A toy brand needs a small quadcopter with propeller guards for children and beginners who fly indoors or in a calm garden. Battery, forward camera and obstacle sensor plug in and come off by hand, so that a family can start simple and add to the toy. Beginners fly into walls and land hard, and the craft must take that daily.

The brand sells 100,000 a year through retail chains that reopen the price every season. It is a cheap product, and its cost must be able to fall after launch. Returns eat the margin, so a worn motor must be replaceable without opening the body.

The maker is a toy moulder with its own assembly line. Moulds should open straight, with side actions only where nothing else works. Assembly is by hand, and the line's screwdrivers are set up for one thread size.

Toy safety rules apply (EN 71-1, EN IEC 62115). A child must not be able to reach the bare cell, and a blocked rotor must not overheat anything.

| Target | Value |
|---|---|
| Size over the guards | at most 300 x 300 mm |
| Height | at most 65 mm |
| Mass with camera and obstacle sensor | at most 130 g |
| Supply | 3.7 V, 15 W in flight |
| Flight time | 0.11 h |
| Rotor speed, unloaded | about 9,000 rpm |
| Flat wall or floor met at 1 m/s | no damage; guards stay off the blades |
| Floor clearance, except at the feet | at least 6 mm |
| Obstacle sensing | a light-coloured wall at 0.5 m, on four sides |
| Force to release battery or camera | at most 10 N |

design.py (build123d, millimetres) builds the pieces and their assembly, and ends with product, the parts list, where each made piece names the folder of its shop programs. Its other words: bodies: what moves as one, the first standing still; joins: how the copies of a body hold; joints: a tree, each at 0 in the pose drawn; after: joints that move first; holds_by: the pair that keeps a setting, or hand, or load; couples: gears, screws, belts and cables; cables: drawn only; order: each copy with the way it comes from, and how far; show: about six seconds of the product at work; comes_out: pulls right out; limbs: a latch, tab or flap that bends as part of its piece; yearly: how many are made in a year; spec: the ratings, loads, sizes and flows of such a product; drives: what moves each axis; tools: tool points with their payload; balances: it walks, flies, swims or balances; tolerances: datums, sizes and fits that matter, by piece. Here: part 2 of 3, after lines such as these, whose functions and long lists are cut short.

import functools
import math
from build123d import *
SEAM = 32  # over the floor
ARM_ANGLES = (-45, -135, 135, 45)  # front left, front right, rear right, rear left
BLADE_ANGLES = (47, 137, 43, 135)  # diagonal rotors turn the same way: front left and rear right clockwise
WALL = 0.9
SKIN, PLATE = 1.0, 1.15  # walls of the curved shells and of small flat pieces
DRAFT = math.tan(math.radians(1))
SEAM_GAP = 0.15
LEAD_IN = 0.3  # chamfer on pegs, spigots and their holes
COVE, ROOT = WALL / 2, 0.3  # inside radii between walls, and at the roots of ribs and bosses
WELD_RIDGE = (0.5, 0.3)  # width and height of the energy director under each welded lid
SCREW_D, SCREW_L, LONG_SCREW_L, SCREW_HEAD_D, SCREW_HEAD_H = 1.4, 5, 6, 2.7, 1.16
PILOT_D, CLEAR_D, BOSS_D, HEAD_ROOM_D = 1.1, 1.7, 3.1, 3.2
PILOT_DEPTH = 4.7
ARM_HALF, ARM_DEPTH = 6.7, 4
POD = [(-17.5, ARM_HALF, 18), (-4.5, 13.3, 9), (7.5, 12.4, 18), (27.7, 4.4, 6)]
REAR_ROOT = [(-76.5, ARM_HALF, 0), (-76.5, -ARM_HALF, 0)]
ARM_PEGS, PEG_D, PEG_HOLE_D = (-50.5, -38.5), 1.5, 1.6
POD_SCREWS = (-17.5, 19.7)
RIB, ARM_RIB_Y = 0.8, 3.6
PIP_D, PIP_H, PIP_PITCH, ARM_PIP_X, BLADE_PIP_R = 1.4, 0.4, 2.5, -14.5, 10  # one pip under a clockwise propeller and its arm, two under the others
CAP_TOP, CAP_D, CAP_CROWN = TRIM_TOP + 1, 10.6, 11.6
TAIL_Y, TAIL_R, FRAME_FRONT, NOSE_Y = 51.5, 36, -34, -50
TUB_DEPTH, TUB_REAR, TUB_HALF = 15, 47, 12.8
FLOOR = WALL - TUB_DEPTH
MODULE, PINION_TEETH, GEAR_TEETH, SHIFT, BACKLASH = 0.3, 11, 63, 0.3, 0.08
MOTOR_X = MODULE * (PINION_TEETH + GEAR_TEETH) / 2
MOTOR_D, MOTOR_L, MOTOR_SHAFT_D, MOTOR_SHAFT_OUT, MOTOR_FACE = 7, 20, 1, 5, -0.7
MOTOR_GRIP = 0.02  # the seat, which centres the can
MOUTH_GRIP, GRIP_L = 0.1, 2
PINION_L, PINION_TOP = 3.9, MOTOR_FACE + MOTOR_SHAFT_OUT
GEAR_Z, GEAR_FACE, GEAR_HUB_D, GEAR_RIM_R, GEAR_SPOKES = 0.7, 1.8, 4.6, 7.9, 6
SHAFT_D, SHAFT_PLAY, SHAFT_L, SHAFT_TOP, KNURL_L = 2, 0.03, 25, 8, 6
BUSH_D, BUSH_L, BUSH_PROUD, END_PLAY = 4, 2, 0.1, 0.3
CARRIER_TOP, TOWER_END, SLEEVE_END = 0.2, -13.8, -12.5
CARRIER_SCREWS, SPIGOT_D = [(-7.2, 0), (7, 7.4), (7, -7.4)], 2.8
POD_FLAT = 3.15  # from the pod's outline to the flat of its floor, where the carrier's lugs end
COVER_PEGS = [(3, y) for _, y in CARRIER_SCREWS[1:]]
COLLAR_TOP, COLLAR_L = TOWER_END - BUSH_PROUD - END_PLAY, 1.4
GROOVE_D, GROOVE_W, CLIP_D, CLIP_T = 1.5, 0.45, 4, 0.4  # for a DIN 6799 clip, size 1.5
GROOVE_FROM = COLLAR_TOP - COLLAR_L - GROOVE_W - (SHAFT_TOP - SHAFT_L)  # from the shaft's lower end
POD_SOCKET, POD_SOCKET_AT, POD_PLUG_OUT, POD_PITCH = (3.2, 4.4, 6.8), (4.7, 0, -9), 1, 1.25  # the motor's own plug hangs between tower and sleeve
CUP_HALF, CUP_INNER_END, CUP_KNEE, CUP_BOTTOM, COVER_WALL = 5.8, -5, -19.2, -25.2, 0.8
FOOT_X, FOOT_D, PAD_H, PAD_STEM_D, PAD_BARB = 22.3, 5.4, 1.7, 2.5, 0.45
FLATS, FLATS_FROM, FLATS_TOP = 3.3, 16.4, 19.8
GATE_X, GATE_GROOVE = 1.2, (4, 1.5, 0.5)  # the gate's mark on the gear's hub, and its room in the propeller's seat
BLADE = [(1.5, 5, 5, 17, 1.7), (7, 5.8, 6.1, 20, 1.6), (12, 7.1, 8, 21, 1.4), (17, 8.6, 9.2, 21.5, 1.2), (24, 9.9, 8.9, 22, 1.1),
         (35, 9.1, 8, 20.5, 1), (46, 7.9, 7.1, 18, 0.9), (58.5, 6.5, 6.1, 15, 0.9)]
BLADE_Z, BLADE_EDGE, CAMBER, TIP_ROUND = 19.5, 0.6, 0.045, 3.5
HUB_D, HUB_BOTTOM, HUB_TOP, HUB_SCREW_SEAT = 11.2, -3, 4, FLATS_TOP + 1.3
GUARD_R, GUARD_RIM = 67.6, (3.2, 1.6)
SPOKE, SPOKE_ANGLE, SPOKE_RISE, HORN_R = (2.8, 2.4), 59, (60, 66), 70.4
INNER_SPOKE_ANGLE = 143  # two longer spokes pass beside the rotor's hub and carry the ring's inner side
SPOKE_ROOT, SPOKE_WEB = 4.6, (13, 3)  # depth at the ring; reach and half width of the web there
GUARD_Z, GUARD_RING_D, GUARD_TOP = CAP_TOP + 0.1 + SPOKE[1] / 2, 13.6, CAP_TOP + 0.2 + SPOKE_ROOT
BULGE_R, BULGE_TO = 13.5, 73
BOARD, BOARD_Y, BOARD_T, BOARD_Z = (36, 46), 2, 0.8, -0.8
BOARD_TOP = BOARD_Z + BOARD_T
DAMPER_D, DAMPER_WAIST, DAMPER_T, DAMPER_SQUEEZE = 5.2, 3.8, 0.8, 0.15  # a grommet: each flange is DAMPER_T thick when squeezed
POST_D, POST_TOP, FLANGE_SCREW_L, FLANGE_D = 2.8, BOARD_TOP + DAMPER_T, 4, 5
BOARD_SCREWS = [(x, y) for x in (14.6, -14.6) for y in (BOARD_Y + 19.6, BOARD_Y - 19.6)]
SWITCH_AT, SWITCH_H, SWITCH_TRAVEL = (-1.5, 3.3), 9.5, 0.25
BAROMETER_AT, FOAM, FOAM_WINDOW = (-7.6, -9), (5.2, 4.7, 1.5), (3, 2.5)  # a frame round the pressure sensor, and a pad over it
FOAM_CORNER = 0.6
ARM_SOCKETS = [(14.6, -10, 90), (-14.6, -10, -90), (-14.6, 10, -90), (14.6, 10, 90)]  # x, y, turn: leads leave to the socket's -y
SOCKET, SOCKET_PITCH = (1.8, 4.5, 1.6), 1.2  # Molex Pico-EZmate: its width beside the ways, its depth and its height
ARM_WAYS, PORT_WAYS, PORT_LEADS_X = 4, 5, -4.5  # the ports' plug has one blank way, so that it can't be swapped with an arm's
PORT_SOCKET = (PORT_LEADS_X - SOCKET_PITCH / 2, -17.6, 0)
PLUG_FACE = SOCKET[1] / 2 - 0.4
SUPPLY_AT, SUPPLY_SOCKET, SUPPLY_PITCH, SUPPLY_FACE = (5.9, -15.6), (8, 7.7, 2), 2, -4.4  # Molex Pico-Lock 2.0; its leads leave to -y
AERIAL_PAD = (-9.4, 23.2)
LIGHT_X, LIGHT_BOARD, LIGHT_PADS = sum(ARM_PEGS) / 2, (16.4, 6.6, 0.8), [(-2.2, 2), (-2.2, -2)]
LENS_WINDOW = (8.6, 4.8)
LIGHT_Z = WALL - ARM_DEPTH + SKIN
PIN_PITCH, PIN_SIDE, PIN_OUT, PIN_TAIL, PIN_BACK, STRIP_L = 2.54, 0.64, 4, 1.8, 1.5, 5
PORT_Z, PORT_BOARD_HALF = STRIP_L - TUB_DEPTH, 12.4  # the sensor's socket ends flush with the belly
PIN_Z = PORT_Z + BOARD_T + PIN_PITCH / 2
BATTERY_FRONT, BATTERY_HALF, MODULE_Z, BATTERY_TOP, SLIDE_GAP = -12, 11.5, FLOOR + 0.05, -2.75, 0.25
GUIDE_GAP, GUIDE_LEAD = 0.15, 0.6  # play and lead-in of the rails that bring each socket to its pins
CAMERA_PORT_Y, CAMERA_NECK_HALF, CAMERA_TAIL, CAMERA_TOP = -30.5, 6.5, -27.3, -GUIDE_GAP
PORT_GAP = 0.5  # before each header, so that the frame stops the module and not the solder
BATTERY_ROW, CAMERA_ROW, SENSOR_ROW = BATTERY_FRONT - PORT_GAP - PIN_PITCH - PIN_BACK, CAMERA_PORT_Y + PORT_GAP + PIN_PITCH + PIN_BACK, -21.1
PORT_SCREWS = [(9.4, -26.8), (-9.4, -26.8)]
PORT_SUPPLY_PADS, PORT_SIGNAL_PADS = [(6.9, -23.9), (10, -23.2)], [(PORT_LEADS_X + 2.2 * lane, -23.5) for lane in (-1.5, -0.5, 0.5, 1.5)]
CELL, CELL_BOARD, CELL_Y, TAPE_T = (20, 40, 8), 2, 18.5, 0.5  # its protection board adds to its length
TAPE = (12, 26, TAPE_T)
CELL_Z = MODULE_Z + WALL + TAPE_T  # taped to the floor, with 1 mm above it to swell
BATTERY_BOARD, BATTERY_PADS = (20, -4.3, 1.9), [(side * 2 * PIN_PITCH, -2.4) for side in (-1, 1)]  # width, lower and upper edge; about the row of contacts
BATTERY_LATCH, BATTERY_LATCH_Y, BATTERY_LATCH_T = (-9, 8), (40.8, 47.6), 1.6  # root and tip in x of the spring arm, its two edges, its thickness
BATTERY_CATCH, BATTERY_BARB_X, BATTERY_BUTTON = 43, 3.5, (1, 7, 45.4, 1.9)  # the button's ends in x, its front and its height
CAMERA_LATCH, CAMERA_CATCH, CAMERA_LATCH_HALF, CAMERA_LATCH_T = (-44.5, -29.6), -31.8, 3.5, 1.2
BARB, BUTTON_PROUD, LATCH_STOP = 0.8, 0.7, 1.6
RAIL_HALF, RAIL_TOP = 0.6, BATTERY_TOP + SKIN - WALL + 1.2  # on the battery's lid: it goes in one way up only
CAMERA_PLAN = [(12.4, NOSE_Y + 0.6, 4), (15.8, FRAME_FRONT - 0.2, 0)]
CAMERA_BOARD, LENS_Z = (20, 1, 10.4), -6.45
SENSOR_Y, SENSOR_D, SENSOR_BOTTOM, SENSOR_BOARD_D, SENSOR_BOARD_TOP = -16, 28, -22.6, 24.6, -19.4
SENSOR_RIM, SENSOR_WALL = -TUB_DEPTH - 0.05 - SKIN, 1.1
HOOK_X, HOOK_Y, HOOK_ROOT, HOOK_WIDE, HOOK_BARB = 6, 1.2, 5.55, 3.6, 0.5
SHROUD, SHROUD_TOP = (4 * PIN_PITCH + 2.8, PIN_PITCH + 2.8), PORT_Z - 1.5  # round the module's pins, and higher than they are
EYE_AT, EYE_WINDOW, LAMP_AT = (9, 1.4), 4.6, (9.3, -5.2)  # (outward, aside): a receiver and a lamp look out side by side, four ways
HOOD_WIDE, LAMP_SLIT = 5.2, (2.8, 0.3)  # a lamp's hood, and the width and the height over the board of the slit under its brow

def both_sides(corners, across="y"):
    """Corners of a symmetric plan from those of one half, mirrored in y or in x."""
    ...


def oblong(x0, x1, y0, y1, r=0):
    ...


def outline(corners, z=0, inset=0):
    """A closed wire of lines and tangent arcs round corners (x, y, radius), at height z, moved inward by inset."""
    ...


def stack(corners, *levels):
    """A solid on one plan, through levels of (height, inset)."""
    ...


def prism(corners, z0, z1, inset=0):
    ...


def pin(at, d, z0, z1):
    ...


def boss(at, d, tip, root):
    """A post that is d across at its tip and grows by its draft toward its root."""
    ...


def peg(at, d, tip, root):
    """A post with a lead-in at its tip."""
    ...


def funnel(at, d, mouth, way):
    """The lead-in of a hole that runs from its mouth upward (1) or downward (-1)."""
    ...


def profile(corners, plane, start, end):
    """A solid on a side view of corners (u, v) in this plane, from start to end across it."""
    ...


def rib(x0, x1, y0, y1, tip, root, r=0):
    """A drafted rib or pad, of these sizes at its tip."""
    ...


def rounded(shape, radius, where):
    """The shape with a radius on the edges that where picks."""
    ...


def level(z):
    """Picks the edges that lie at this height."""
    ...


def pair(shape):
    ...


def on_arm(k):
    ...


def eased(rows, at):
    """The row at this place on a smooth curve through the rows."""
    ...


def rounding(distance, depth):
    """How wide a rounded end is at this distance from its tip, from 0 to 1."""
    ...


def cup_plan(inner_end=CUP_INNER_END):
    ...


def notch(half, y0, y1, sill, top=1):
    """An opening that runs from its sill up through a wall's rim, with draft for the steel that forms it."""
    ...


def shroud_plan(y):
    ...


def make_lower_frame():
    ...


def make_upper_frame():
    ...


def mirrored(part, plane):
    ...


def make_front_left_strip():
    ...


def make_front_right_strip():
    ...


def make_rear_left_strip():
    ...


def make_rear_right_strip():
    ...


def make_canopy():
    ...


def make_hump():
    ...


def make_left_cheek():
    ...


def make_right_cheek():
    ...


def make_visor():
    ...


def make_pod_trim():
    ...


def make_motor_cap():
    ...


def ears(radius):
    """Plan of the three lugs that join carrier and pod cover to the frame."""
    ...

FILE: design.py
def make_motor_carrier():
    seat, motor = WALL - ARM_DEPTH, (MOTOR_X, 0)
    with BuildPart() as carrier:
        with BuildSketch(Plane.XY.offset(seat)):
            add(ears(2.1))
            with Locations((MOTOR_X / 2, 0)):
                Rectangle(MOTOR_X, 3.6)
            add(Face(outline(both_sides(POD) + REAR_ROOT, 0, POD_FLAT)), mode=Mode.INTERSECT)
        extrude(amount=PLATE)
        for at, d, end in (((0, 0), BUSH_D + 2 * WALL, TOWER_END), (motor, MOTOR_D + 2 * SKIN, SLEEVE_END)):
            add(Solid.make_cone(d / 2, d / 2 + 0.12, seat - end, Plane((*at, end))))
            add(Solid.make_cone(d / 2 + 0.12, d / 2 + 0.05, CARRIER_TOP - seat, Plane((*at, seat))))
        add([rib(2, MOTOR_X - 4, -PLATE / 2, PLATE / 2, tip, seat) for tip in (seat - 2.6, CARRIER_TOP - 0.3)])
        # A pocket for the motor's socket: a flat, two cheeks, and a stop above it
        back, side, mouth = POD_SOCKET_AT[0] + POD_SOCKET[0] / 2 + 0.06, POD_SOCKET[1] / 2 + 0.1, SLEEVE_END + 0.4
        add([rib(back, MOTOR_X - 3.8, -side - 0.4, side + 0.4, mouth, seat), rib(back - 0.8, back + 0.5, -RIB / 2, RIB / 2, POD_SOCKET_AT[2], seat)])
        add([stack(oblong(back - 0.9, MOTOR_X - 2.8, way * side, way * (side + WALL)), (mouth, 0.25), (mouth + LEAD_IN, 0), (seat, -0.09)) for way in (1, -1)])
        for at in CARRIER_SCREWS:
            add([boss(at, BOSS_D - 0.1, CARRIER_TOP, seat + PLATE), peg(at, SPIGOT_D, 0.25 - ARM_DEPTH, seat)])
            add(pin(at, PILOT_D, -5, 1), mode=Mode.SUBTRACT)
        # Seats for two 2 x 4 x 2 bushes, and for a 7 mm coreless motor with a lip to stop on
        with BuildSketch(Plane.XZ):
            bore, low, high = BUSH_D / 2 - 0.02, TOWER_END - BUSH_PROUD + BUSH_L, CARRIER_TOP + BUSH_PROUD - BUSH_L
            Polygon((0, TOWER_END), (bore + 0.25, TOWER_END), (bore, TOWER_END + 0.3), (bore, low), (1.6, low), (1.45, seat), (1.5, high), (bore, high),
                    (bore, CARRIER_TOP - 0.3), (bore + 0.25, CARRIER_TOP), (0, CARRIER_TOP), align=None)
        revolve(axis=Axis.Z, mode=Mode.SUBTRACT)
        with BuildSketch(Plane.XZ), Locations(motor):
            bore, grip, pad = (MOTOR_D - MOTOR_GRIP) / 2, (MOTOR_D - MOUTH_GRIP) / 2, SLEEVE_END + 1
            Polygon((0, SLEEVE_END), (bore + 0.4, SLEEVE_END), (bore + 0.1, SLEEVE_END + 0.5), (bore, MOTOR_FACE - 2.5), (bore, MOTOR_FACE),
                    (2.5, MOTOR_FACE), (2.5, CARRIER_TOP), (0, CARRIER_TOP), align=None)
        revolve(axis=Axis((*motor, 0), (0, 0, 1)), mode=Mode.SUBTRACT)
        with Locations(motor), PolarLocations(0, 3):  # ribs guide the can where the seat opens by its draft; their pads grip it, and strip off the core
            add(profile([(bore + 0.5, pad - 0.5), (bore + 0.1, pad - 0.5), (grip, pad), (grip, pad + GRIP_L), (bore, pad + GRIP_L + 0.5),
                         (bore, MOTOR_FACE - 3), (bore + 0.5, MOTOR_FACE - 3)], Plane.XZ, -0.3, 0.3))
    return carrier.part


def cover_bodies(wall=0):
    """The cup round motor and shaft, and the leg; with a wall, the rooms inside them."""
    top = -ARM_DEPTH + 0.5 * bool(wall)
    cup = Solid.make_loft([outline(cup_plan(), top, wall), outline(cup_plan(), CUP_KNEE + 0.6 * wall, wall + 0.3), outline(cup_plan(4.6 - 0.3 * wall), CUP_BOTTOM + wall, wall + 0.6)], ruled=True)
    leg = Solid.make_loft([Wire.make_circle(r - wall, Plane((x, 0, z))) for x, r, z in ((FOOT_X - 0.4, 3.7, top), (FOOT_X, FOOT_D / 2, PAD_H - SEAM + 1.5 * wall))], ruled=True)
    return [cup, leg]


def make_pod_cover():
    with BuildPart() as cover:
        add(cover_bodies())
        with BuildSketch(Plane.XY.offset(-ARM_DEPTH)):
            add(ears(2))
            with Locations((FOOT_X - 4.5, 0)):
                Rectangle(7, 5)
            for at, screw_at in zip(COVER_PEGS, CARRIER_SCREWS[1:]):
                SlotCenterPoint((Vector(at) + Vector(screw_at)) / 2, at, 3.8)
        extrude(amount=-WALL)
        add([peg(at, PEG_D, 1.3 - ARM_DEPTH, -ARM_DEPTH) for at in COVER_PEGS])
        add(rib(MOTOR_X + 4, FOOT_X - 1, -0.4, 0.4, -15, -ARM_DEPTH - 0.5))
        add(cover_bodies(COVER_WALL), mode=Mode.SUBTRACT)
        add(rib(MOTOR_X + 2.8, MOTOR_X + CUP_HALF - 1, -0.45, 0.45, MOTOR_FACE - MOTOR_L - SEAM_GAP, CUP_BOTTOM + 0.4))  # keeps the motor in its sleeve
        add([pin(at, CLEAR_D, -6, 0) for at in CARRIER_SCREWS], mode=Mode.SUBTRACT)
        add(pin((FOOT_X, 0), PAD_STEM_D, -SEAM, 4 - SEAM), mode=Mode.SUBTRACT)
        with BuildSketch(Plane.XY.offset(CUP_BOTTOM)):  # air for the motor
            with Locations((MOTOR_X + 0.4, 0)), GridLocations(2.4, 0, 2, 1):
                SlotOverall(4.4, 1.2, rotation=90)
        extrude(amount=1.5, mode=Mode.SUBTRACT)
    return cover.part


def make_landing_pad():  # its head snaps behind the floor of the leg
    neck, behind = PAD_STEM_D / 2, PAD_H + 1.5 * COVER_WALL
    with BuildPart() as pad:
        with BuildSketch(Plane.XZ):
            Polygon((0, 0), (FOOT_D / 2 - 0.6, 0), (FOOT_D / 2, 0.7), (FOOT_D / 2, PAD_H), (neck, PAD_H), (neck, behind), (neck + PAD_BARB, behind),
                    (neck + PAD_BARB, behind + 0.4), (0.8, behind + 1.6), (0, behind + 1.6), align=None)
        revolve(axis=Axis.Z)
    return pad.part


def spoke_run(angle, r):
    """How far a spoke that leaves the motor axis at this angle runs until it is r from the rotor axis."""
    way = Vector(1, 0, 0).rotate(Axis.Z, angle)
    return math.sqrt(r * r - (MOTOR_X * way.Y) ** 2) - MOTOR_X * way.X


def spoke(angle, end):
    """A guard's spoke that leaves the motor axis at this angle: deepest at the ring, and cranked up to the rim beyond the blades."""
    (wide, deep), knee = SPOKE, spoke_run(angle, SPOKE_RISE[0])
    with BuildPart() as bar:
        for x, high in ((CAP_D / 2 - 1, SPOKE_ROOT), (knee - 2, deep)):
            with BuildSketch(Plane.YZ.offset(x)) as section:
                with Locations((0, GUARD_Z - deep / 2)):
                    Trapezoid(wide, high, 89, align=(Align.CENTER, Align.MIN))
                fillet(vertices(), 0.5)
        loft()
        with BuildLine(Plane.XZ):
            FilletPolyline((knee - 2, GUARD_Z), (knee, GUARD_Z), (spoke_run(angle, SPOKE_RISE[1]), BLADE_Z), (spoke_run(angle, end), BLADE_Z), radius=2.4)
        sweep(section.sketch.face())
    return Pos(MOTOR_X, 0) * Rot(0, 0, angle) * bar.part


def make_guard():
    motor, screw_at, (reach, half) = (MOTOR_X, 0), (POD_SCREWS[1], 0), SPOKE_WEB
    with BuildPart() as guard:
        with BuildSketch(Plane.YZ), Locations((GUARD_R, BLADE_Z)):
            RectangleRounded(*GUARD_RIM, 0.5)
        revolve(axis=Axis.Z)
        add([spoke(0, GUARD_R + 0.5), spoke(SPOKE_ANGLE, HORN_R), spoke(-SPOKE_ANGLE, HORN_R)])
        add([spoke(side * INNER_SPOKE_ANGLE, GUARD_R + 0.5) for side in (1, -1)])
        with BuildSketch(Plane.XY.offset(BLADE_Z)):
            with Locations((BULGE_TO - BULGE_R, 0)):
                Circle(BULGE_R)
            Circle(GUARD_R + 0.8, mode=Mode.SUBTRACT)
        extrude(amount=0.6, both=True)
        with BuildSketch(Plane.XY.offset(CAP_TOP)):
            add(Face(outline(both_sides([(14, 5.2, 0), (26.2, 2, 2)]))))
            with Locations(motor), PolarLocations(0, 2, -SPOKE_ANGLE, 2 * SPOKE_ANGLE, endpoint=True):
                Polygon(*(corner[:2] for corner in both_sides([(CAP_D / 2 - 1, half, 0), (reach, SPOKE[0] / 2 - 0.3, 0)])), align=None)
        extrude(amount=GUARD_Z - CAP_TOP, dir=(0, 0, 1))
        add([boss(motor, GUARD_RING_D, GUARD_TOP, CAP_TOP), boss(screw_at, HEAD_ROOM_D + 2.4, GUARD_TOP, CAP_TOP)])
        # The ring is pushed over the cap's crown and grips it by six ribs, so that the screw carries no moment
        add(boss(motor, CAP_D + 0.1, CAP_CROWN, CAP_TOP), mode=Mode.SUBTRACT)
        with Locations(motor), PolarLocations(CAP_D / 2 + 0.45, 6):
            add(boss((0, 0), 0.9, CAP_TOP, GUARD_TOP))
        add([funnel(motor, CAP_D + 0.25, CAP_TOP, 1), pin(screw_at, CLEAR_D, CAP_TOP, GUARD_Z), boss(screw_at, HEAD_ROOM_D, GUARD_Z, GUARD_TOP)], mode=Mode.SUBTRACT)
    return guard.part


# ---- Drive


def toothed(teeth, shift):
    """Outline of a 20 degree involute spur gear with a tooth on +x; each gear of the pair gives half of the backlash."""
    pitch, pressure = MODULE * teeth / 2, math.radians(20)
    base, tip, root = pitch * math.cos(pressure), pitch + MODULE * (0.95 + shift), pitch - MODULE * (1.3 - shift)
    involute = lambda a: math.tan(a) - a
    half = (math.pi * MODULE / 2 + 2 * shift * MODULE * math.tan(pressure) - BACKLASH / 2) / (2 * pitch) + involute(pressure)
    start = max(base, root)
    flank = [(r, half - involute(math.acos(base / r))) for r in (start, (2 * start + tip) / 3, tip)]
    edges = []
    for k in range(teeth):
        at = lambda r, a: Vector(r, 0, 0).rotate(Axis.Z, math.degrees(a) + 360 * k / teeth)
        foot = flank[0][1]
        edges += [Edge.make_three_point_arc(*(at(r, side * a) for r, a in flank)) for side in (-1, 1)]
        edges += [Edge.make_line(at(tip, -flank[2][1]), at(tip, flank[2][1])), Edge.make_line(at(root, foot), at(root, 2 * math.pi / teeth - foot))]
        if root < base:
            edges += [Edge.make_line(at(root, side * foot), at(base, side * foot)) for side in (-1, 1)]
    return Face(Wire(edges))


def make_pinion():
    with BuildPart() as pinion:
        with BuildSketch():
            add(toothed(PINION_TEETH, SHIFT))
        extrude(amount=PINION_L, dir=(0, 0, 1))
        Hole(MOTOR_SHAFT_D / 2 - 0.025)  # press fit on a 1 mm motor shaft, flush with its end
        add(funnel((0, 0), MOTOR_SHAFT_D - 0.05, 0, 1), mode=Mode.SUBTRACT)
    return pinion.part


def make_main_gear():
    thrust = CARRIER_TOP + BUSH_PROUD + 0.02
    with BuildPart() as gear:
        with BuildSketch(Plane.XY.offset(GEAR_Z)):
            add(toothed(GEAR_TEETH, -SHIFT))
            Circle(GEAR_RIM_R, mode=Mode.SUBTRACT)
        extrude(amount=GEAR_FACE, dir=(0, 0, 1))
        with BuildSketch(Plane.XY.offset(GEAR_Z)), PolarLocations(GEAR_RIM_R / 2 + 1, GEAR_SPOKES):
            Rectangle(GEAR_RIM_R - 1.4, 1.3)
        extrude(amount=1.3)
        add([peg((0, 0), GEAR_HUB_D - 0.4, FLATS_TOP, GEAR_Z), pin((0, 0), BUSH_D - 0.4, thrust, GEAR_Z)])
        add([stack(oblong(-4, 4, side * FLATS / 2, side * 4), (FLATS_FROM, 0), (FLATS_TOP + 1, -0.04)) for side in (1, -1)], mode=Mode.SUBTRACT)
        # The shaft's bore ends on a shoulder; above it the hub is cored up to the screw's pilot
        cored = FLATS_TOP - PILOT_DEPTH
        add([pin((0, 0), SHAFT_D - 0.07, 0, SHAFT_TOP), boss((0, 0), PILOT_D + 0.05, cored, SHAFT_TOP), pin((0, 0), PILOT_D, cored, FLATS_TOP)], mode=Mode.SUBTRACT)
        chamfer(gear.edges().filter_by(GeomType.CIRCLE).group_by(Axis.Z)[0].sort_by(SortBy.RADIUS)[0], 0.25)
    return gear.part


def make_rotor_shaft():  # knurled where the gear sits
    with BuildPart() as shaft:
        add(pin((0, 0), SHAFT_D - SHAFT_PLAY, 0, SHAFT_L))
        chamfer(shaft.edges().filter_by(GeomType.CIRCLE), 0.25)
        add(pin((0, 0), SHAFT_D, GROOVE_FROM, GROOVE_FROM + GROOVE_W) - pin((0, 0), GROOVE_D, 0, SHAFT_L), mode=Mode.SUBTRACT)
    return shaft.part


def make_shaft_collar():  # a loose thrust ring that carries the lift from the clip to the lower bush
    with BuildPart() as collar:
        add(pin((0, 0), GEAR_HUB_D - 0.2, -COLLAR_L, 0))
        Hole(SHAFT_D / 2 + 0.08)
        chamfer(collar.edges().filter_by(GeomType.CIRCLE), 0.15)
    return collar.part


def blade_lines(count=18):
    """Along a clockwise blade: leading edge, middle pole of the camber line, trailing edge, and thickness."""
    root, tip, lines = BLADE[0][0], BLADE[-1][0], []
    for k in range(count):
        r = root + (tip - root) * math.sin(math.pi / 2 * k / (count - 0.6))
        _, lead, trail, angle, thick = eased(BLADE, r)
        lead, trail = (half - TIP_ROUND * (1 - rounding(tip - r, TIP_ROUND)) for half in (lead, trail))
        slope, arch = math.tan(math.radians(angle)), CAMBER * (lead + trail) * min(r / 15, 1)
        front, rear = Vector(r, -lead, lead * slope - arch / 2), Vector(r, trail, -trail * slope - arch / 2)
        lines.append((front, front * 0.6 + rear * 0.4 + Vector(0, 0, 2 * arch), rear, thick))
    return lines


def marked_propeller(pips):
    """A clockwise propeller with so many pips under each blade."""
    sections, up = [], Vector(0, 0, 1)
    for front, middle, rear, thick in blade_lines():
        top, bottom = ([front + up * side * BLADE_EDGE / 2, middle + up * side * (thick - BLADE_EDGE / 2), rear + up * side * BLADE_EDGE / 2] for side in (1, -1))
        sections.append(Wire([Edge.make_bezier(*top), Edge.make_line(top[2], bottom[2]), Edge.make_bezier(*bottom[::-1]), Edge.make_line(bottom[0], top[0])]))
    with BuildPart() as propeller:
        with BuildSketch(Plane.XZ):
            r = HUB_D / 2
            Polygon((0, HUB_BOTTOM), (r - 0.06, HUB_BOTTOM), (r, 0), (r - 0.06, HUB_TOP - 0.8), (r - 0.9, HUB_TOP), (0, HUB_TOP), align=None)
        revolve(axis=Axis.Z)
        with PolarLocations(0, 2):
            add(Solid.make_loft(sections))
            add([pin((BLADE_PIP_R + k * PIP_PITCH, 0), PIP_D, -0.6 - PIP_H, 0) for k in range(pips)])
        with BuildSketch(Plane.XZ):  # the hub is cored from below
            Polygon((3.15, HUB_BOTTOM), (r - 1, HUB_BOTTOM), (r - 1.1, HUB_TOP - 1.4), (3.25, HUB_TOP - 1.4), align=None)
        revolve(axis=Axis.Z, mode=Mode.SUBTRACT)
        add(boss((0, 0), GEAR_HUB_D - 0.3, FLATS_TOP - BLADE_Z, -4) & rib(-4, 4, -FLATS / 2 - 0.04, FLATS / 2 + 0.04, FLATS_TOP - BLADE_Z, -4), mode=Mode.SUBTRACT)
        mouth = stack(oblong(-4, 4, -FLATS / 2, FLATS / 2), (HUB_BOTTOM, -0.1 - LEAD_IN), (HUB_BOTTOM + LEAD_IN + 0.1, 0))
        add(funnel((0, 0), GEAR_HUB_D - 0.2, HUB_BOTTOM, 1) & mouth, mode=Mode.SUBTRACT)
        with Locations((0, 0, FLATS_TOP - BLADE_Z)):
            Box(*GATE_GROOVE, align=(Align.CENTER, Align.CENTER, Align.MIN), mode=Mode.SUBTRACT)
        with Locations((0, 0, HUB_TOP)):
            CounterBoreHole(CLEAR_D / 2, HEAD_ROOM_D / 2, BLADE_Z + HUB_TOP - HUB_SCREW_SEAT)
    return propeller.part


def make_clockwise_propeller():
    return marked_propeller(1)


def make_anticlockwise_propeller():
    return mirrored(marked_propeller(2), Plane.XZ)


# ---- Boards and lights: all


def pin_row(count, y=0):
    return [((k - (count - 1) / 2) * PIN_PITCH, y) for k in range(count)]


def make_main_board():
    with BuildPart() as board:
        with BuildSketch():
            with Locations((0, BOARD_Y)):
                RectangleRounded(*BOARD, 3)
            for places, d in ((BOARD_SCREWS, DAMPER_WAIST), ([AERIAL_PAD], 0.6)):
                with Locations(*places):
                    Circle(d / 2, mode=Mode.SUBTRACT)
        extrude(amount=BOARD_T)
    return board.part


def make_port_board():
    front, rear = CAMERA_PORT_Y + PORT_GAP, BATTERY_FRONT - PORT_GAP
    pins = pin_row(6, BATTERY_ROW) + pin_row(4, SENSOR_ROW) + pin_row(4, CAMERA_ROW)
    with BuildPart() as board:
        with BuildSketch():
            with Locations((0, (front + rear) / 2)):
                RectangleRounded(2 * PORT_BOARD_HALF, rear - front, 1.5)
            for side in (1, -1):  # slots for the camera's neck
                add(Face(outline(oblong(side * (2 * PIN_PITCH + 0.05), side * (CAMERA_NECK_HALF + 0.45), front - 2, CAMERA_TAIL + 0.6, 0.6))), mode=Mode.SUBTRACT)
            for places, d in ((PORT_SCREWS, CLEAR_D + 0.1), (pins, 1), (PORT_SUPPLY_PADS, 1.2), (PORT_SIGNAL_PADS, 0.6)):
                with Locations(*places):
                    Circle(d / 2, mode=Mode.SUBTRACT)
        extrude(amount=BOARD_T)
    return board.part


def make_battery_board():
    width, low, high = BATTERY_BOARD
    with BuildPart() as board:
        with BuildSketch():
            with Locations((0, (low + high) / 2)):
                RectangleRounded(width, high - low, 1)
            for places, d in ((pin_row(6), 1), (BATTERY_PADS, 1.2)):
                with Locations(*places):
                    Circle(d / 2, mode=Mode.SUBTRACT)
        extrude(amount=BOARD_T)
    return board.part


def make_light_board():
    with BuildPart() as board:
        with BuildSketch():
            RectangleRounded(*LIGHT_BOARD[:2], 1)
            with Locations(*((x - LIGHT_X, 0) for x in ARM_PEGS)):
                Circle(PEG_HOLE_D / 2, mode=Mode.SUBTRACT)
        extrude(amount=LIGHT_BOARD[2])
    return board.part


def make_light_lens():
    length, width = (size / 2 - 0.12 for size in LENS_WINDOW)
    with BuildPart() as lens:
        with BuildSketch():
            RectangleRounded(LIGHT_BOARD[0], LIGHT_BOARD[1] - 2 * ROOT, 1)  # clears the radius at the root of the arm's ribs
            with Locations(*((x - LIGHT_X, 0) for x in ARM_PEGS)):
                Circle(PEG_HOLE_D / 2, mode=Mode.SUBTRACT)
        extrude(amount=SKIN)
        add(stack(oblong(-length, length, -width, width, 1.9), (0, 0), (-1, 0.02), (-1.5, 0.5)))
        add(stack(oblong(-length, length, -width, width, 1.9), (SKIN, 0.9), (-0.5, 1)), mode=Mode.SUBTRACT)
    return lens.part


def make_board_damper():
    """A grommet round the board's thickness, which lies from z = 0 up."""
    bore, waist, r, flange = POST_D / 2 + 0.03, DAMPER_WAIST / 2, DAMPER_D / 2, DAMPER_T + DAMPER_SQUEEZE
    with BuildPart() as damper:
        with BuildSketch(Plane.XZ):
            Polygon((bore, BOARD_T / 2), (bore, -flange), (r - LEAD_IN, -flange), (r, LEAD_IN - flange), (r, 0), (waist, 0), (waist, BOARD_T / 2), align=None)
        revolve(axis=Axis.Z)
        mirror(about=Plane.XY.offset(BOARD_T / 2))
    return damper.part


def foam_pad(length, width, thickness, window=None):
    with BuildPart() as pad:
        with BuildSketch():
            RectangleRounded(length, width, FOAM_CORNER)
            if window:
                RectangleRounded(*window, FOAM_CORNER / 2, mode=Mode.SUBTRACT)
        extrude(amount=thickness)
    return pad.part


def make_barometer_foam():
    return foam_pad(*FOAM)


def make_barometer_frame():
    return foam_pad(*FOAM, FOAM_WINDOW)


def make_cell_tape():
    return foam_pad(*TAPE)


# ---- Plug-in modules: all


def weld_ridge(corners, z, inset):
    """The energy director under a lid, along the middle of the rim that it is welded to."""
    wide, high = WELD_RIDGE
    outer, inner = (stack(corners, (z, inset + way * wide / 2), (z - high, inset + way * 0.05)) for way in (-1, 1))
    return outer - inner


def battery_body(z0, z1, inset0, inset1):
    """The box that slides into the frame, and the tail that closes the bay behind it."""
    box = both_sides([(BATTERY_HALF, BATTERY_FRONT, 1.5), (BATTERY_HALF, TUB_REAR + 1, 0)], "x")
    tail = both_sides([(13.8, TUB_REAR + 0.2, 0), (13.1, 49.2, 1.2)], "x")
    tail.insert(2, (0, TAIL_Y + 0.2, 38))
    return [stack(plan, (z0, inset0), (z1, inset1)) for plan in (box, tail)]


def latch_barb(catch, ramp_to, x0, x1):
    """A barb under a spring arm: a square catch face, a land, and a ramp that leads it in."""
    land = math.copysign(0.5, ramp_to - catch)
    return profile([(catch, MODULE_Z), (catch, MODULE_Z - BARB), (catch + land, MODULE_Z - BARB), (ramp_to, MODULE_Z)], Plane.YZ, x0, x1)


def battery_rim():
    plan = both_sides([(BATTERY_HALF, BATTERY_FRONT, 1.5), (BATTERY_HALF, 49.5, 1.5)], "x")
    plan.insert(2, (0, TAIL_Y + 0.2, 30))
    return plan


def battery_room(wall):
    return stack(battery_rim(), (MODULE_Z + wall, wall + 0.12), (BATTERY_TOP, wall))


def battery_socket_notch():
    return notch(3 * PIN_PITCH + 0.05, BATTERY_FRONT - 1, BATTERY_FRONT + STRIP_L + 0.03, PIN_Z - PIN_PITCH / 2 - 0.03)


def make_battery_case():
    (root, tip), (front, rear), (left, right, button, proud) = BATTERY_LATCH, BATTERY_LATCH_Y, BATTERY_BUTTON
    board, foot, side = BATTERY_FRONT + STRIP_L, MODULE_Z + WALL / 2, BATTERY_HALF - WALL + 0.15
    box, tail = battery_body(MODULE_Z, BATTERY_TOP - WALL, 0.12, 0)
    with BuildPart() as case:
        add([rounded(box, WALL + ROOT, lambda edge: level(MODULE_Z)(edge) and edge.center().Y < TUB_REAR), tail])
        add(rounded(battery_room(WALL), COVE, level(MODULE_Z + WALL)), mode=Mode.SUBTRACT)
        # Ribs before and behind the battery board take the push and pull of the pins
        add([*pair(rib(3 * PIN_PITCH - 0.7, 3 * PIN_PITCH + 1.05, BATTERY_FRONT + 0.5, board - 0.1, PIN_Z + 1, foot)),
             *pair(rib(BATTERY_BOARD[0] / 2 - 1.2, side, board + BOARD_T + 0.1, board + BOARD_T + 0.1 + WALL, PIN_Z + 1.5, foot))])
        fillet(case.edges(Select.NEW).filter_by(lambda edge: edge.center().Z < PIN_Z), ROOT)
        add(battery_socket_notch(), mode=Mode.SUBTRACT)
        # A bulkhead shuts the cell off from the latch. Its spring arm lies across the floor behind it, with a barb for the frame's window and a button
        add(rib(-side, side, front - 1.2 - RIB, front - 1.2, BATTERY_TOP - WALL - SEAM_GAP, foot))
        fillet(case.edges(Select.NEW).filter_by(lambda edge: edge.center().Z < PIN_Z), ROOT)
        add(prism(oblong(-side, tip + 0.5, front - 0.5, rear + 0.5), foot, MODULE_Z + BATTERY_LATCH_T))
        fillet(case.edges(Select.NEW).filter_by(level(MODULE_Z + BATTERY_LATCH_T)), COVE)
        slit = [(root, front - 1, COVE), (tip + 1, front - 1, 1), (tip + 1, rear + 1, 1), (root, rear + 1, COVE), (root, rear, COVE), (tip, rear, 0), (tip, front, 0), (root, front, COVE)]
        add(prism(slit, MODULE_Z, MODULE_Z + BATTERY_LATCH_T), mode=Mode.SUBTRACT)
        add([rib(-side, root - 0.4, y, y + RIB, BATTERY_TOP - 2.5, foot) for y in (front + 0.2, rear - 0.2 - RIB)])
        fillet(case.edges(Select.NEW).filter_by(lambda edge: edge.center().Z < PIN_Z), ROOT)
        add([latch_barb(BATTERY_CATCH, front, BATTERY_BARB_X, tip), stack(oblong(left, right, button, rear, 0.6), (MODULE_Z, 0), (MODULE_Z - proud, 0.2))])
    return case.part


def make_battery_lid():
    under, latch_y = BATTERY_TOP - WALL, sum(BATTERY_LATCH_Y) / 2
    with BuildPart() as lid:
        add(battery_body(under, under + SKIN, 0, 0.03))
        add(weld_ridge(battery_rim(), under, WALL / 2) - battery_socket_notch())
        add(rib(-3 * PIN_PITCH + 0.1, 3 * PIN_PITCH - 0.1, BATTERY_FRONT + 0.1, BATTERY_FRONT + 0.1 + PLATE, PIN_Z + PIN_PITCH / 2 + 0.05, under))
        for y in (-5, latch_y):
            add(pair(rib(BATTERY_HALF - 2 * WALL, BATTERY_HALF - WALL - 0.1, y - 2, y + 2, under - 1, under)))
        add(rib(BATTERY_LATCH[1] - 1.5, BATTERY_LATCH[1] - 0.5, latch_y - 2, latch_y + 2, MODULE_Z + BATTERY_LATCH_T + LATCH_STOP, under))  # stops the latch before it is bent too far
        add(rib(-RAIL_HALF, RAIL_HALF, BATTERY_FRONT + 1, BATTERY_FRONT + 18, RAIL_TOP, under + SKIN))
    return lid.part


def camera_body(wall, top):
    """The camera's case, tapered as the nose above it; with a wall, the room inside it."""
    plan = both_sides([CAMERA_PLAN[0], (CAMERA_PLAN[1][0] + 1.8, CAMERA_PLAN[1][1] + 8, 0)], "x")
    body = stack(plan, (MODULE_Z + wall, 2.2 + 0.6 * wall), (-10 + 0.25 * wall, 0.2 + wall), (top, wall))
    return body & rib(-20, 20, -60, CAMERA_PLAN[1][1] - 1.2 * wall - 0.17, MODULE_Z - 1, 1)


def camera_neck(z0, z1):
    """Two cheeks behind the case, with pointed ends that enter the frame's rails 3 mm before the socket meets its pins."""
    half = CAMERA_NECK_HALF - GUIDE_GAP
    plan = both_sides([(half, FRAME_FRONT - 0.6, 0), (half, CAMERA_TAIL - 1.5, 0), (half - GUIDE_LEAD, CAMERA_TAIL, 0)], "x")
    return stack(plan, *((z, -3 * DRAFT * (min(z, CAMERA_TOP - SKIN) - MODULE_Z)) for z in (z0, z1)))


def camera_socket_notch():
    return notch(2 * PIN_PITCH, FRAME_FRONT - 1.6, CAMERA_TAIL + 1, MODULE_Z + SKIN)


def lens_opening(length):
    return Solid.make_cone(2.7, 2.7 + 0.08 * length, length, Plane((0, NOSE_Y + 2.5, LENS_Z), z_dir=(0, -1, 0)))

def make_camera_case():
    (root, tip), half, back = CAMERA_LATCH, CAMERA_LATCH_HALF, CAMERA_PORT_Y - STRIP_L
    with BuildPart() as case:
        add(camera_body(0, CAMERA_TOP - SKIN))
        add(camera_body(SKIN, 0), mode=Mode.SUBTRACT)
        add(pair(rib(CAMERA_BOARD[0] / 2 - 1.2, CAMERA_BOARD[0] / 2 + 1, back - CAMERA_BOARD[1] - 1.3, back + 0.3, -3, MODULE_Z + 0.5)))
        add(camera_neck(MODULE_Z, CAMERA_TOP - SKIN))
        add(profile([(CAMERA_TAIL - 1.5, MODULE_Z), (CAMERA_TAIL + 0.5, MODULE_Z), (CAMERA_TAIL + 0.5, MODULE_Z + 0.9)], Plane.YZ, -8, 8), mode=Mode.SUBTRACT)
        edge = CAMERA_NECK_HALF - GUIDE_GAP  # chamfered to clear the radius at the root of the frame's rails
        add(pair(profile([(edge - ROOT, MODULE_Z), (edge + ROOT, MODULE_Z), (edge + ROOT, MODULE_Z + 2 * ROOT)], Plane.XZ, -CAMERA_TAIL, -FRAME_FRONT)), mode=Mode.SUBTRACT)
        add(camera_socket_notch(), mode=Mode.SUBTRACT)
        add(rib(-CAMERA_BOARD[0] / 2 - 0.1, CAMERA_BOARD[0] / 2 + 0.1, back - CAMERA_BOARD[1] - 0.05, back + 0.02, LENS_Z - CAMERA_BOARD[2] / 2, 0), mode=Mode.SUBTRACT)
        add(lens_opening(3), mode=Mode.SUBTRACT)
        # The spring arm in the floor, with its barb and its button
        add(prism(oblong(-half - 1, half + 1, root, CAMERA_TAIL + 1), MODULE_Z, MODULE_Z + SKIN), mode=Mode.SUBTRACT)
        add(prism(oblong(-half, half, root - 2.5, tip), MODULE_Z, MODULE_Z + CAMERA_LATCH_T))
        add([latch_barb(CAMERA_CATCH, tip, 0.3 - half, half - 0.3), stack(oblong(-3, 3, FRAME_FRONT - 4, FRAME_FRONT - 0.6, 1), (MODULE_Z, 0), (MODULE_Z - BUTTON_PROUD, 0.4))])
    return case.part


def make_camera_lid():
    under = CAMERA_TOP - SKIN
    with BuildPart() as lid:
        add(prism(both_sides(CAMERA_PLAN, "x"), under, CAMERA_TOP))
        add(camera_neck(under, CAMERA_TOP))
        add(profile([(CAMERA_TAIL - 0.6, CAMERA_TOP), (CAMERA_TAIL + 1, CAMERA_TOP), (CAMERA_TAIL + 1, CAMERA_TOP - GUIDE_LEAD)], Plane.YZ, -8, 8), mode=Mode.SUBTRACT)
        add(weld_ridge(both_sides(CAMERA_PLAN, "x"), under, SKIN / 2 + 0.1) - camera_socket_notch())
        add(rib(-2 * PIN_PITCH, 2 * PIN_PITCH, CAMERA_PORT_Y - 1.2 - PLATE, CAMERA_PORT_Y - 1.2, PIN_Z + PIN_PITCH / 2 + 0.1, under))
        add(rib(-7, 7, CAMERA_PLAN[0][1] + SKIN + 0.1, CAMERA_PLAN[0][1] + 2 * SKIN, under - 0.8, under))
    return lid.part


def sensor_cup(wall, top):
    with BuildPart() as cup:
        with BuildSketch(Plane.XZ):
            r, bottom = SENSOR_D / 2 - wall, SENSOR_BOTTOM + wall
            Polygon((0, bottom), (r - 0.4, bottom), (r, top), (0, top), align=None)
            fillet(vertices().sort_by_distance((r, bottom, 0))[0], 1.8 - wall)
        revolve(axis=Axis.Z)
    return cup.part


def sensor_windows():
    """Notches for the receivers, and for the lamps' hoods; these reach the board's underside, so that no sill throws light upward."""
    sizes = ((EYE_AT, EYE_WINDOW, 0.2), (LAMP_AT, HOOD_WIDE + 2 * SEAM_GAP, BOARD_T))
    windows = [Pos(-aside, 0) * notch(wide / 2, out, SENSOR_D / 2 + 0.5, SENSOR_BOARD_TOP - drop, SENSOR_RIM + 0.1) for (out, aside), wide, drop in sizes]
    return [Rot(0, 0, way) * window for way in (0, 90, 180, 270) for window in windows]


def hook_plan(inner, outer, spare):
    return oblong(inner, outer, HOOK_Y - HOOK_WIDE / 2 - spare, HOOK_Y + HOOK_WIDE / 2 + spare)


def make_obstacle_sensor_housing():
    floor, lid = SENSOR_BOTTOM + SENSOR_WALL, SENSOR_RIM
    with BuildPart() as housing:
        add(sensor_cup(0, lid))
        add(sensor_cup(SENSOR_WALL, lid + 0.1), mode=Mode.SUBTRACT)
        chamfer(housing.edges().filter_by(level(lid)).sort_by(SortBy.RADIUS)[0], 0.2)  # leads the lid's ring in
        add(sensor_windows(), mode=Mode.SUBTRACT)
        with PolarLocations(0, 4, 45):
            add(rib(8, SENSOR_D / 2 - 1.2, -0.55, 0.55, SENSOR_BOARD_TOP - BOARD_T, floor - 0.1))
        # Two hooks hold it in the belly's floor, and their 60 degree faces let go to a firm pull; a window under each barb lets it out of the mould
        with BuildSketch(Plane.XZ.offset(-HOOK_Y)):
            catch = FLOOR + 0.05
            Polygon((HOOK_ROOT - 1.2, floor), (HOOK_ROOT, floor), (HOOK_X, catch), (HOOK_X + HOOK_BARB, catch + 0.28), (HOOK_X + HOOK_BARB, catch + 0.6),
                    (HOOK_X - 0.2, catch + 1.8), (HOOK_X - 1.15, catch + 1.8), align=None)
            mirror(about=Plane.YZ)
        extrude(amount=HOOK_WIDE / 2, both=True)
        add(pair(prism(hook_plan(HOOK_ROOT, HOOK_X + 1.4, 0.4), SENSOR_BOTTOM, floor)), mode=Mode.SUBTRACT)
    return housing.part


def make_obstacle_sensor_lid():
    under, inside, row, (out, aside) = SENSOR_RIM, SENSOR_D - 2 * SENSOR_WALL, SENSOR_ROW - SENSOR_Y, LAMP_AT
    shroud = shroud_plan(row)
    with BuildPart() as lid:
        add(pin((0, 0), SENSOR_D, under, under + SKIN))
        # A hood round each lamp runs out through the housing's wall and holds the board down. It shades the receivers, and its brow keeps the beam off belly and camera
        front, (wide, high) = SENSOR_D - 0.9, LAMP_SLIT
        hood = rib(out - 2.1, SENSOR_D, aside - HOOD_WIDE / 2, aside + HOOD_WIDE / 2, SENSOR_BOARD_TOP, under + 0.1, 1.3) & boss((0, 0), front, SENSOR_BOARD_TOP, under + 0.1)
        room = rib(out - 1.1, SENSOR_D + 1, aside - 1.5, aside + 1.5, under + 0.2, SENSOR_BOARD_TOP - 1, COVE) & boss((0, 0), front - 2 * SKIN - 0.1, under + 0.2, SENSOR_BOARD_TOP - 1)
        room = rounded(room.solid(), COVE, lambda edge: edge.center().X > out and edge.bounding_box().size.Z > SKIN)
        slit = prism(oblong(out, SENSOR_D, aside - wide / 2, aside + wide / 2), SENSOR_BOARD_TOP, SENSOR_BOARD_TOP + high)
        with PolarLocations(0, 4):
            add(hood - room - slit)
        fillet(lid.edges(Select.NEW), ROOT)
        # A ring centres the lid in the housing
        with BuildSketch(Plane.XZ):
            r = inside / 2 - 0.1
            Polygon((r - 2 * SKIN, under + SKIN / 2), (r - 2 * SKIN, under), (r - SKIN, under), (r - SKIN, under - 0.6), (r, under - 0.6), (r, under), (r + SKIN, under), (r + SKIN, under + SKIN / 2), align=None)
            fillet(vertices().sort_by_distance((r - SKIN, under, 0))[0], COVE)
            fillet(vertices().sort_by_distance((r, under, 0))[0], ROOT)
        revolve(axis=Axis.Z)
        add(weld_ridge(oblong(-SENSOR_D / 2, SENSOR_D / 2, -SENSOR_D / 2, SENSOR_D / 2, SENSOR_D / 2 - 0.05), under, SENSOR_WALL / 2) - sensor_windows())
        # The shroud guards the pins, and finds the belly's window and the socket before them
        add(stack(shroud, (under + SKIN / 2, 0), (SHROUD_TOP - LEAD_IN, 0.04), (SHROUD_TOP, 0.04 + LEAD_IN)))
        fillet(lid.edges(Select.NEW), SKIN / 2)
        add(stack(shroud, (under, PLATE + 0.08), (SHROUD_TOP - LEAD_IN, PLATE), (SHROUD_TOP, PLATE - 0.2)), mode=Mode.SUBTRACT)
        add(pair(prism(hook_plan(HOOK_X - 1.8, HOOK_X + 0.7, 0.2), under, under + SKIN)), mode=Mode.SUBTRACT)
    return lid.part


def make_obstacle_sensor_board():
    with BuildPart() as board:
        with BuildSketch():
            Circle(SENSOR_BOARD_D / 2)
            with Locations((HOOK_ROOT - 0.1, HOOK_Y), (0.1 - HOOK_ROOT, HOOK_Y)):
                RectangleRounded(2.7, HOOK_WIDE + 0.6, 0.6, mode=Mode.SUBTRACT)
            with Locations(*pin_row(4, SENSOR_ROW - SENSOR_Y)):
                Circle(0.5, mode=Mode.SUBTRACT)
        extrude(amount=BOARD_T)
    return board.part


# ---- Bought parts


def make_screw(length=SCREW_L):
    with BuildPart() as screw:
        with BuildSketch(Plane.XZ):
            Polygon((0, -length), (0.15, -length), (SCREW_D / 2, 1.12 - length), (SCREW_D / 2, 0), (SCREW_HEAD_D / 2, 0), (SCREW_HEAD_D / 2, 0.67),
                    (0.95, SCREW_HEAD_H), (0, SCREW_HEAD_H), align=None)
        revolve(axis=Axis.Z)
        with BuildSketch(Plane.XY.offset(SCREW_HEAD_H)):
            Rectangle(1.5, 0.35)
            Rectangle(0.35, 1.5)
        extrude(amount=-0.7, mode=Mode.SUBTRACT)
    return screw.part


def make_flange_screw():
    with BuildPart() as screw:
        add([make_screw(FLANGE_SCREW_L), pin((0, 0), FLANGE_D, 0, 0.4)])
    return screw.part


def make_shaft_clip():
    with BuildPart() as clip:
        with BuildSketch():
            Circle(CLIP_D / 2)
            Circle(GROOVE_D / 2, mode=Mode.SUBTRACT)
            Rectangle(CLIP_D, 0.85 * GROOVE_D, align=(Align.MIN, Align.CENTER), mode=Mode.SUBTRACT)
        extrude(amount=CLIP_T)
    return clip.part


def make_motor_can():
    with BuildPart() as can:
        add(pin((0, 0), MOTOR_D, -MOTOR_L, 0))
        fillet(can.edges().group_by(Axis.Z)[-1], 0.4)
        add(pin((0, 0), 2.5, 0, 0.5))
        add([pin((0, 0), MOTOR_D - 1, -MOTOR_L, 0.4 - MOTOR_L), pin((0, 0), MOTOR_SHAFT_D + 0.06, 2 - MOTOR_L, 0.5)], mode=Mode.SUBTRACT)
    return can.part


def make_motor_shaft():
    with BuildPart() as shaft:
        add(pin((0, 0), MOTOR_SHAFT_D, 3 - MOTOR_L, MOTOR_SHAFT_OUT))
        chamfer(shaft.edges().group_by(Axis.Z)[-1], 0.1)
    return shaft.part


def make_bush():
    with BuildPart() as bush:
        add(pin((0, 0), BUSH_D, 0, BUSH_L))
        Hole(SHAFT_D / 2 + 0.005)
        chamfer(bush.edges().filter_by(GeomType.CIRCLE), 0.12)
    return bush.part


def make_cell():
    with BuildPart() as cell:
        Box(*CELL, align=(Align.CENTER, Align.CENTER, Align.MAX))
        fillet(cell.edges().filter_by(Axis.Y), 1.8)
        chamfer(cell.faces().sort_by(Axis.Y)[-1].edges(), 0.4)
        add(prism(oblong(1.5 - CELL[0] / 2, CELL[0] / 2 - 1.5, -CELL[1] / 2 - CELL_BOARD, -CELL[1] / 2), 1.5 - CELL[2], -1.5))
    return cell.part


def angled_header(count):
    """A 2.54 mm header on a board's top; its pins point to +y."""
    with BuildPart() as header:
        add(prism(oblong(-count * PIN_PITCH / 2, count * PIN_PITCH / 2, PIN_BACK, PIN_BACK + PIN_PITCH), 0, PIN_PITCH))
        with Locations(*pin_row(count)):
            half, high = PIN_SIDE / 2, PIN_PITCH / 2
            add(prism(oblong(-half, half, -half, half), -PIN_TAIL, high + half))
            add(prism(oblong(-half, half, -half, PIN_BACK + PIN_PITCH + PIN_OUT), high - half, high + half))
    return header.part


def make_straight_header():
    with BuildPart() as header:
        Box(4 * PIN_PITCH, PIN_PITCH, PIN_PITCH, align=(Align.CENTER, Align.CENTER, Align.MIN))
        with Locations(*pin_row(4)):
            add(prism(oblong(-PIN_SIDE / 2, PIN_SIDE / 2, -PIN_SIDE / 2, PIN_SIDE / 2), -PIN_TAIL, PIN_PITCH + PIN_OUT + 1))
    return header.part


def socket_strip(count, tail=PIN_TAIL):
    """A low 2.54 mm socket strip that stands on z = 0 and opens upward."""
    with BuildPart() as socket:
        Box(count * PIN_PITCH, PIN_PITCH, STRIP_L, align=(Align.CENTER, Align.CENTER, Align.MIN))
        with Locations(*pin_row(count)):
            add(prism(oblong(-0.3, 0.3, -0.15, 0.15), -tail, 0))
            add(stack(oblong(-0.36, 0.36, -0.36, 0.36), (0.6, 0), (STRIP_L - 0.4, 0), (STRIP_L, -0.35)), mode=Mode.SUBTRACT)
    return socket.part


def make_camera_unit():
    """Its board's back lies on z = 0, with the socket above and the lens below."""
    with BuildPart() as unit:
        Box(CAMERA_BOARD[0], CAMERA_BOARD[2], CAMERA_BOARD[1], align=(Align.CENTER, Align.CENTER, Align.MAX))
        add([prism(oblong(-4, 4, -4, 4, 0.5), -6, -CAMERA_BOARD[1]), pin((0, 0), 6.6, -12.4, -6)])
        add(pin((0, 0), 3, -12.4, -12), mode=Mode.SUBTRACT)
        with Locations((0, LENS_Z - PIN_Z)):
            add(socket_strip(4, CAMERA_BOARD[1]))
    return unit.part


def plug_plan(ways, inset):
    """Plan of a flat 1.2 mm plug, keyed by one cut corner; its leads leave to -y."""
    x, y = (SOCKET[0] + ways * SOCKET_PITCH) / 2 - 0.5 - inset, PLUG_FACE - inset
    return [(-x, -y, 0), (x, -y, 0), (x, y - 0.8, 0), (x - 0.8, y, 0), (-x, y, 0)]


def make_lead_socket(ways=ARM_WAYS):
    row = ways * SOCKET_PITCH
    with BuildPart() as socket:
        Box(SOCKET[0] + row, *SOCKET[1:], align=(Align.CENTER, Align.CENTER, Align.MIN))
        add([prism(plug_plan(ways, 0), 0.3, SOCKET[2]), prism(oblong(0.2 - row / 2, row / 2 - 0.2, -3, 0), 0.6, SOCKET[2])], mode=Mode.SUBTRACT)
    return socket.part


def make_lead_plug(ways=ARM_WAYS):
    with BuildPart() as plug:
        add(prism(plug_plan(ways, -0.01), 0.3, SOCKET[2] + 0.05))
    return plug.part


def supply_plug_body(inset):
    """A 2 mm two-way plug, keyed by one cut edge; it goes in along +y."""
    x, low, high = SUPPLY_SOCKET[0] / 2 - 1 - inset, 0.2 + inset, SUPPLY_SOCKET[2] - 0.2 - inset
    return profile([(-x, low), (x, low), (x, high - 0.6), (x - 0.6, high), (-x, high)], Plane.XZ, -1.5, -SUPPLY_FACE)


def make_supply_socket():
    width, length, high = SUPPLY_SOCKET
    with BuildPart() as socket:
        add(prism(oblong(-width / 2, width / 2, SUPPLY_FACE + 0.2, SUPPLY_FACE + 0.2 + length), 0, high))
        add(supply_plug_body(0), mode=Mode.SUBTRACT)
    return socket.part


def make_supply_plug():
    with BuildPart() as plug:
        add(supply_plug_body(-0.01))
    return plug.part


def pod_plug_plan(inset):
    """Plan of a 1.25 mm two-way plug, keyed by one cut corner."""
    x, y = POD_SOCKET[0] / 2 - 0.45 - inset, POD_SOCKET[1] / 2 - 0.45 - inset
    return [(-x, -y, 0), (x, -y, 0), (x, y - 0.6, 0), (x - 0.6, y, 0), (-x, y, 0)]


def make_motor_socket():
    """It hangs from z = 0 and opens downward."""
    with BuildPart() as socket:
        Box(*POD_SOCKET, align=(Align.CENTER, Align.CENTER, Align.MAX))
        add(prism(pod_plug_plan(0), -POD_SOCKET[2], 3 - POD_SOCKET[2]), mode=Mode.SUBTRACT)
    return socket.part


def make_motor_plug():
    with BuildPart() as plug:
        add(prism(pod_plug_plan(-0.01), -POD_SOCKET[2], 3 - POD_SOCKET[2]))
        add(prism(pod_plug_plan(-0.4), -POD_SOCKET[2] - POD_PLUG_OUT, -POD_SOCKET[2]))
    return plug.part


def make_switch_body():
    with BuildPart() as body:
        Box(6, 6, 3.5, align=(Align.CENTER, Align.CENTER, Align.MIN))
        with GridLocations(0, 4.5, 1, 2):
            Box(9, 0.7, 0.3, align=(Align.CENTER, Align.CENTER, Align.MIN))
        add(pin((0, 0), 3.7, 2.2, 3.5), mode=Mode.SUBTRACT)
    return body.part


def make_switch_button():
    with BuildPart() as button:
        add(pin((0, 0), 3.5, 2.7, SWITCH_H))
        chamfer(button.edges().group_by(Axis.Z)[-1], 0.15)
    return button.part


# ---- Assembly

BODY = Pos(0, 0, SEAM)
ARMS = [BODY * on_arm(k) for k in range(4)]
GEAR_TURNS = [blade - arm for blade, arm in zip(BLADE_ANGLES, ARM_ANGLES)]
RATIO = GEAR_TEETH / PINION_TEETH
UPSIDE_DOWN = Rot(180, 0, 0)
*SOCKET_PLACES, PORT_PLACE = [BODY * Pos(x, y, BOARD_TOP) * Rot(0, 0, turn) for x, y, turn in (*ARM_SOCKETS, PORT_SOCKET)]
SENSOR = BODY * Pos(0, SENSOR_Y)
CONTACTS = BODY * Pos(0, BATTERY_FRONT + STRIP_L, PIN_Z) * Rot(90, 0, 0)

if __name__ == "__main__":
    screw, long_screw, flange_screw, clip, bush = make_screw(), make_screw(LONG_SCREW_L), make_flange_screw(), make_shaft_clip(), make_bush()
    motor_can, motor_shaft, motor_socket, motor_plug = make_motor_can(), make_motor_shaft(), make_motor_socket(), make_motor_plug()
    trim, cap, carrier, cover, pad, guard = make_pod_trim(), make_motor_cap(), make_motor_carrier(), make_pod_cover(), make_landing_pad(), make_guard()
    pinion, gear, shaft, collar = make_pinion(), make_main_gear(), make_rotor_shaft(), make_shaft_collar()
    clockwise, anticlockwise = make_clockwise_propeller(), make_anticlockwise_propeller()
    lens, light_board, damper, socket, plug = make_light_lens(), make_light_board(), make_board_damper(), make_lead_socket(), make_lead_plug()
    rotors = [arm * Rot(0, 0, turn) for arm, turn in zip(ARMS, GEAR_TURNS)]
    motors = [arm * Pos(MOTOR_X, 0, MOTOR_FACE) for arm in ARMS]
    lights = [arm * Pos(LIGHT_X, 0, LIGHT_Z + LIGHT_BOARD[2]) * UPSIDE_DOWN for arm in ARMS]
    assembly = Compound(children=[
        BODY * make_lower_frame(),  # Lower frame-1
        BODY * make_upper_frame(),  # Upper frame-1
        BODY * make_canopy(),  # Canopy-1
        BODY * make_hump(),  # Hump-1
        BODY * make_left_cheek(),  # Left cheek-1
        BODY * make_right_cheek(),  # Right cheek-1
        BODY * make_visor(),  # Visor-1
        ARMS[0] * make_front_left_strip(),  # Front left strip-1
        ARMS[1] * make_front_right_strip(),  # Front right strip-1
        ARMS[2] * make_rear_right_strip(),  # Rear right strip-1
        ARMS[3] * make_rear_left_strip(),  # Rear left strip-1
        *[arm * trim for arm in ARMS],  # Pod trim
        *[arm * cap for arm in ARMS],  # Motor cap
        *[arm * guard for arm in ARMS],  # Guard
        *[arm * carrier for arm in ARMS],  # Motor carrier
        *[arm * cover for arm in ARMS],  # Pod cover
        *[arm * Pos(FOOT_X, 0, -SEAM) * pad for arm in ARMS],  # Landing pad
        *[place * motor_can for place in motors],  # Motor
        *[place * motor_shaft for place in motors],  # Motor shaft
        *[arm * Pos(MOTOR_X, 0, PINION_TOP - PINION_L) * Rot(0, 0, -RATIO * turn) * pinion for arm, turn in zip(ARMS, GEAR_TURNS)],  # Pinion
        *[place * gear for place in rotors],  # Main gear
        *[place * Pos(0, 0, SHAFT_TOP - SHAFT_L) * shaft for place in rotors],  # Rotor shaft
        *[place * Pos(0, 0, COLLAR_TOP) * collar for place in rotors],  # Shaft collar
        *[place * Pos(0, 0, COLLAR_TOP - COLLAR_L - CLIP_T) * clip for place in rotors],  # Shaft clip
        *[arm * Pos(*POD_SOCKET_AT) * motor_socket for arm in ARMS],  # Motor socket
        *[arm * Pos(*POD_SOCKET_AT) * motor_plug for arm in ARMS],  # Motor plug
        *[arm * Pos(0, 0, CARRIER_TOP + BUSH_PROUD - BUSH_L) * bush for arm in ARMS],  # Upper bush
        *[arm * Pos(0, 0, TOWER_END - BUSH_PROUD) * bush for arm in ARMS],  # Lower bush
        *[place * Pos(0, 0, BLADE_Z) * clockwise for place in rotors[0::2]],  # Clockwise propeller
        *[place * Pos(0, 0, BLADE_Z) * anticlockwise for place in rotors[1::2]],  # Anticlockwise propeller
        *[arm * Pos(LIGHT_X, 0, LIGHT_Z - SKIN) * lens for arm in ARMS],  # Light lens
        *[place * light_board for place in lights[:2]],  # Front light board
        *[place * light_board for place in lights[2:]],  # Rear light board
        BODY * Pos(0, 0, BOARD_Z) * make_main_board(),  # Main board-1
        *[BODY * Pos(*at, BOARD_Z) * damper for at in BOARD_SCREWS],  # Board damper
        BODY * Pos(*BAROMETER_AT, BOARD_TOP) * make_barometer_frame(),  # Barometer frame-1
        BODY * Pos(*BAROMETER_AT, BOARD_TOP + FOAM[2]) * make_barometer_foam(),  # Barometer foam-1
        BODY * Pos(*SWITCH_AT, BOARD_TOP) * make_switch_body(),  # Power switch-1
        BODY * Pos(*SWITCH_AT, BOARD_TOP) * make_switch_button(),  # Power switch button-1
        *[place * socket for place in SOCKET_PLACES],  # Lead socket
        *[place * plug for place in SOCKET_PLACES],  # Lead plug
        PORT_PLACE * make_lead_socket(PORT_WAYS),  # Port socket-1
        PORT_PLACE * make_lead_plug(PORT_WAYS),  # Port plug-1
        BODY * Pos(*SUPPLY_AT, BOARD_TOP) * make_supply_socket(),  # Supply socket-1
        BODY * Pos(*SUPPLY_AT, BOARD_TOP) * make_supply_plug(),  # Supply plug-1
        BODY * Pos(0, 0, PORT_Z) * make_port_board(),  # Port board-1
        BODY * Pos(0, BATTERY_ROW, PORT_Z + BOARD_T) * angled_header(6),  # Battery header-1
        BODY * Pos(0, CAMERA_ROW, PORT_Z + BOARD_T) * Rot(0, 0, 180) * angled_header(4),  # Camera header-1
        BODY * Pos(0, SENSOR_ROW, PORT_Z) * UPSIDE_DOWN * socket_strip(4),  # Sensor socket-1
        BODY * make_battery_case(),  # Battery case-1
        BODY * make_battery_lid(),  # Battery lid-1
        BODY * Pos(0, CELL_Y, CELL_Z + CELL[2]) * make_cell(),  # Battery cell-1
        BODY * Pos(0, CELL_Y, CELL_Z - TAPE_T) * make_cell_tape(),  # Cell tape-1
        CONTACTS * Pos(0, 0, -BOARD_T) * make_battery_board(),  # Battery board-1
        CONTACTS * socket_strip(6),  # Battery socket-1
        BODY * make_camera_case(),  # Camera case-1
        BODY * make_camera_lid(),  # Camera lid-1
        BODY * Pos(0, CAMERA_PORT_Y - STRIP_L, LENS_Z) * Rot(-90, 0, 0) * make_camera_unit(),  # Camera unit-1
        SENSOR * make_obstacle_sensor_housing(),  # Obstacle sensor housing-1
        SENSOR * make_obstacle_sensor_lid(),  # Obstacle sensor lid-1
        SENSOR * Pos(0, 0, SENSOR_BOARD_TOP - BOARD_T) * make_obstacle_sensor_board(),  # Obstacle sensor board-1
        BODY * Pos(0, SENSOR_ROW, SENSOR_BOARD_TOP) * make_straight_header(),  # Sensor header-1
        *[place * Pos(0, 0, HUB_SCREW_SEAT) * screw for place in rotors],  # Propeller screw
        *[arm * Pos(POD_SCREWS[0], 0, CAP_TOP) * screw for arm in ARMS],  # Cap screw
        *[arm * Pos(POD_SCREWS[1], 0, GUARD_Z) * long_screw for arm in ARMS],  # Guard screw
        *[arm * Pos(*at, -ARM_DEPTH - WALL) * UPSIDE_DOWN * screw for arm in ARMS for at in CARRIER_SCREWS],  # Cover screw
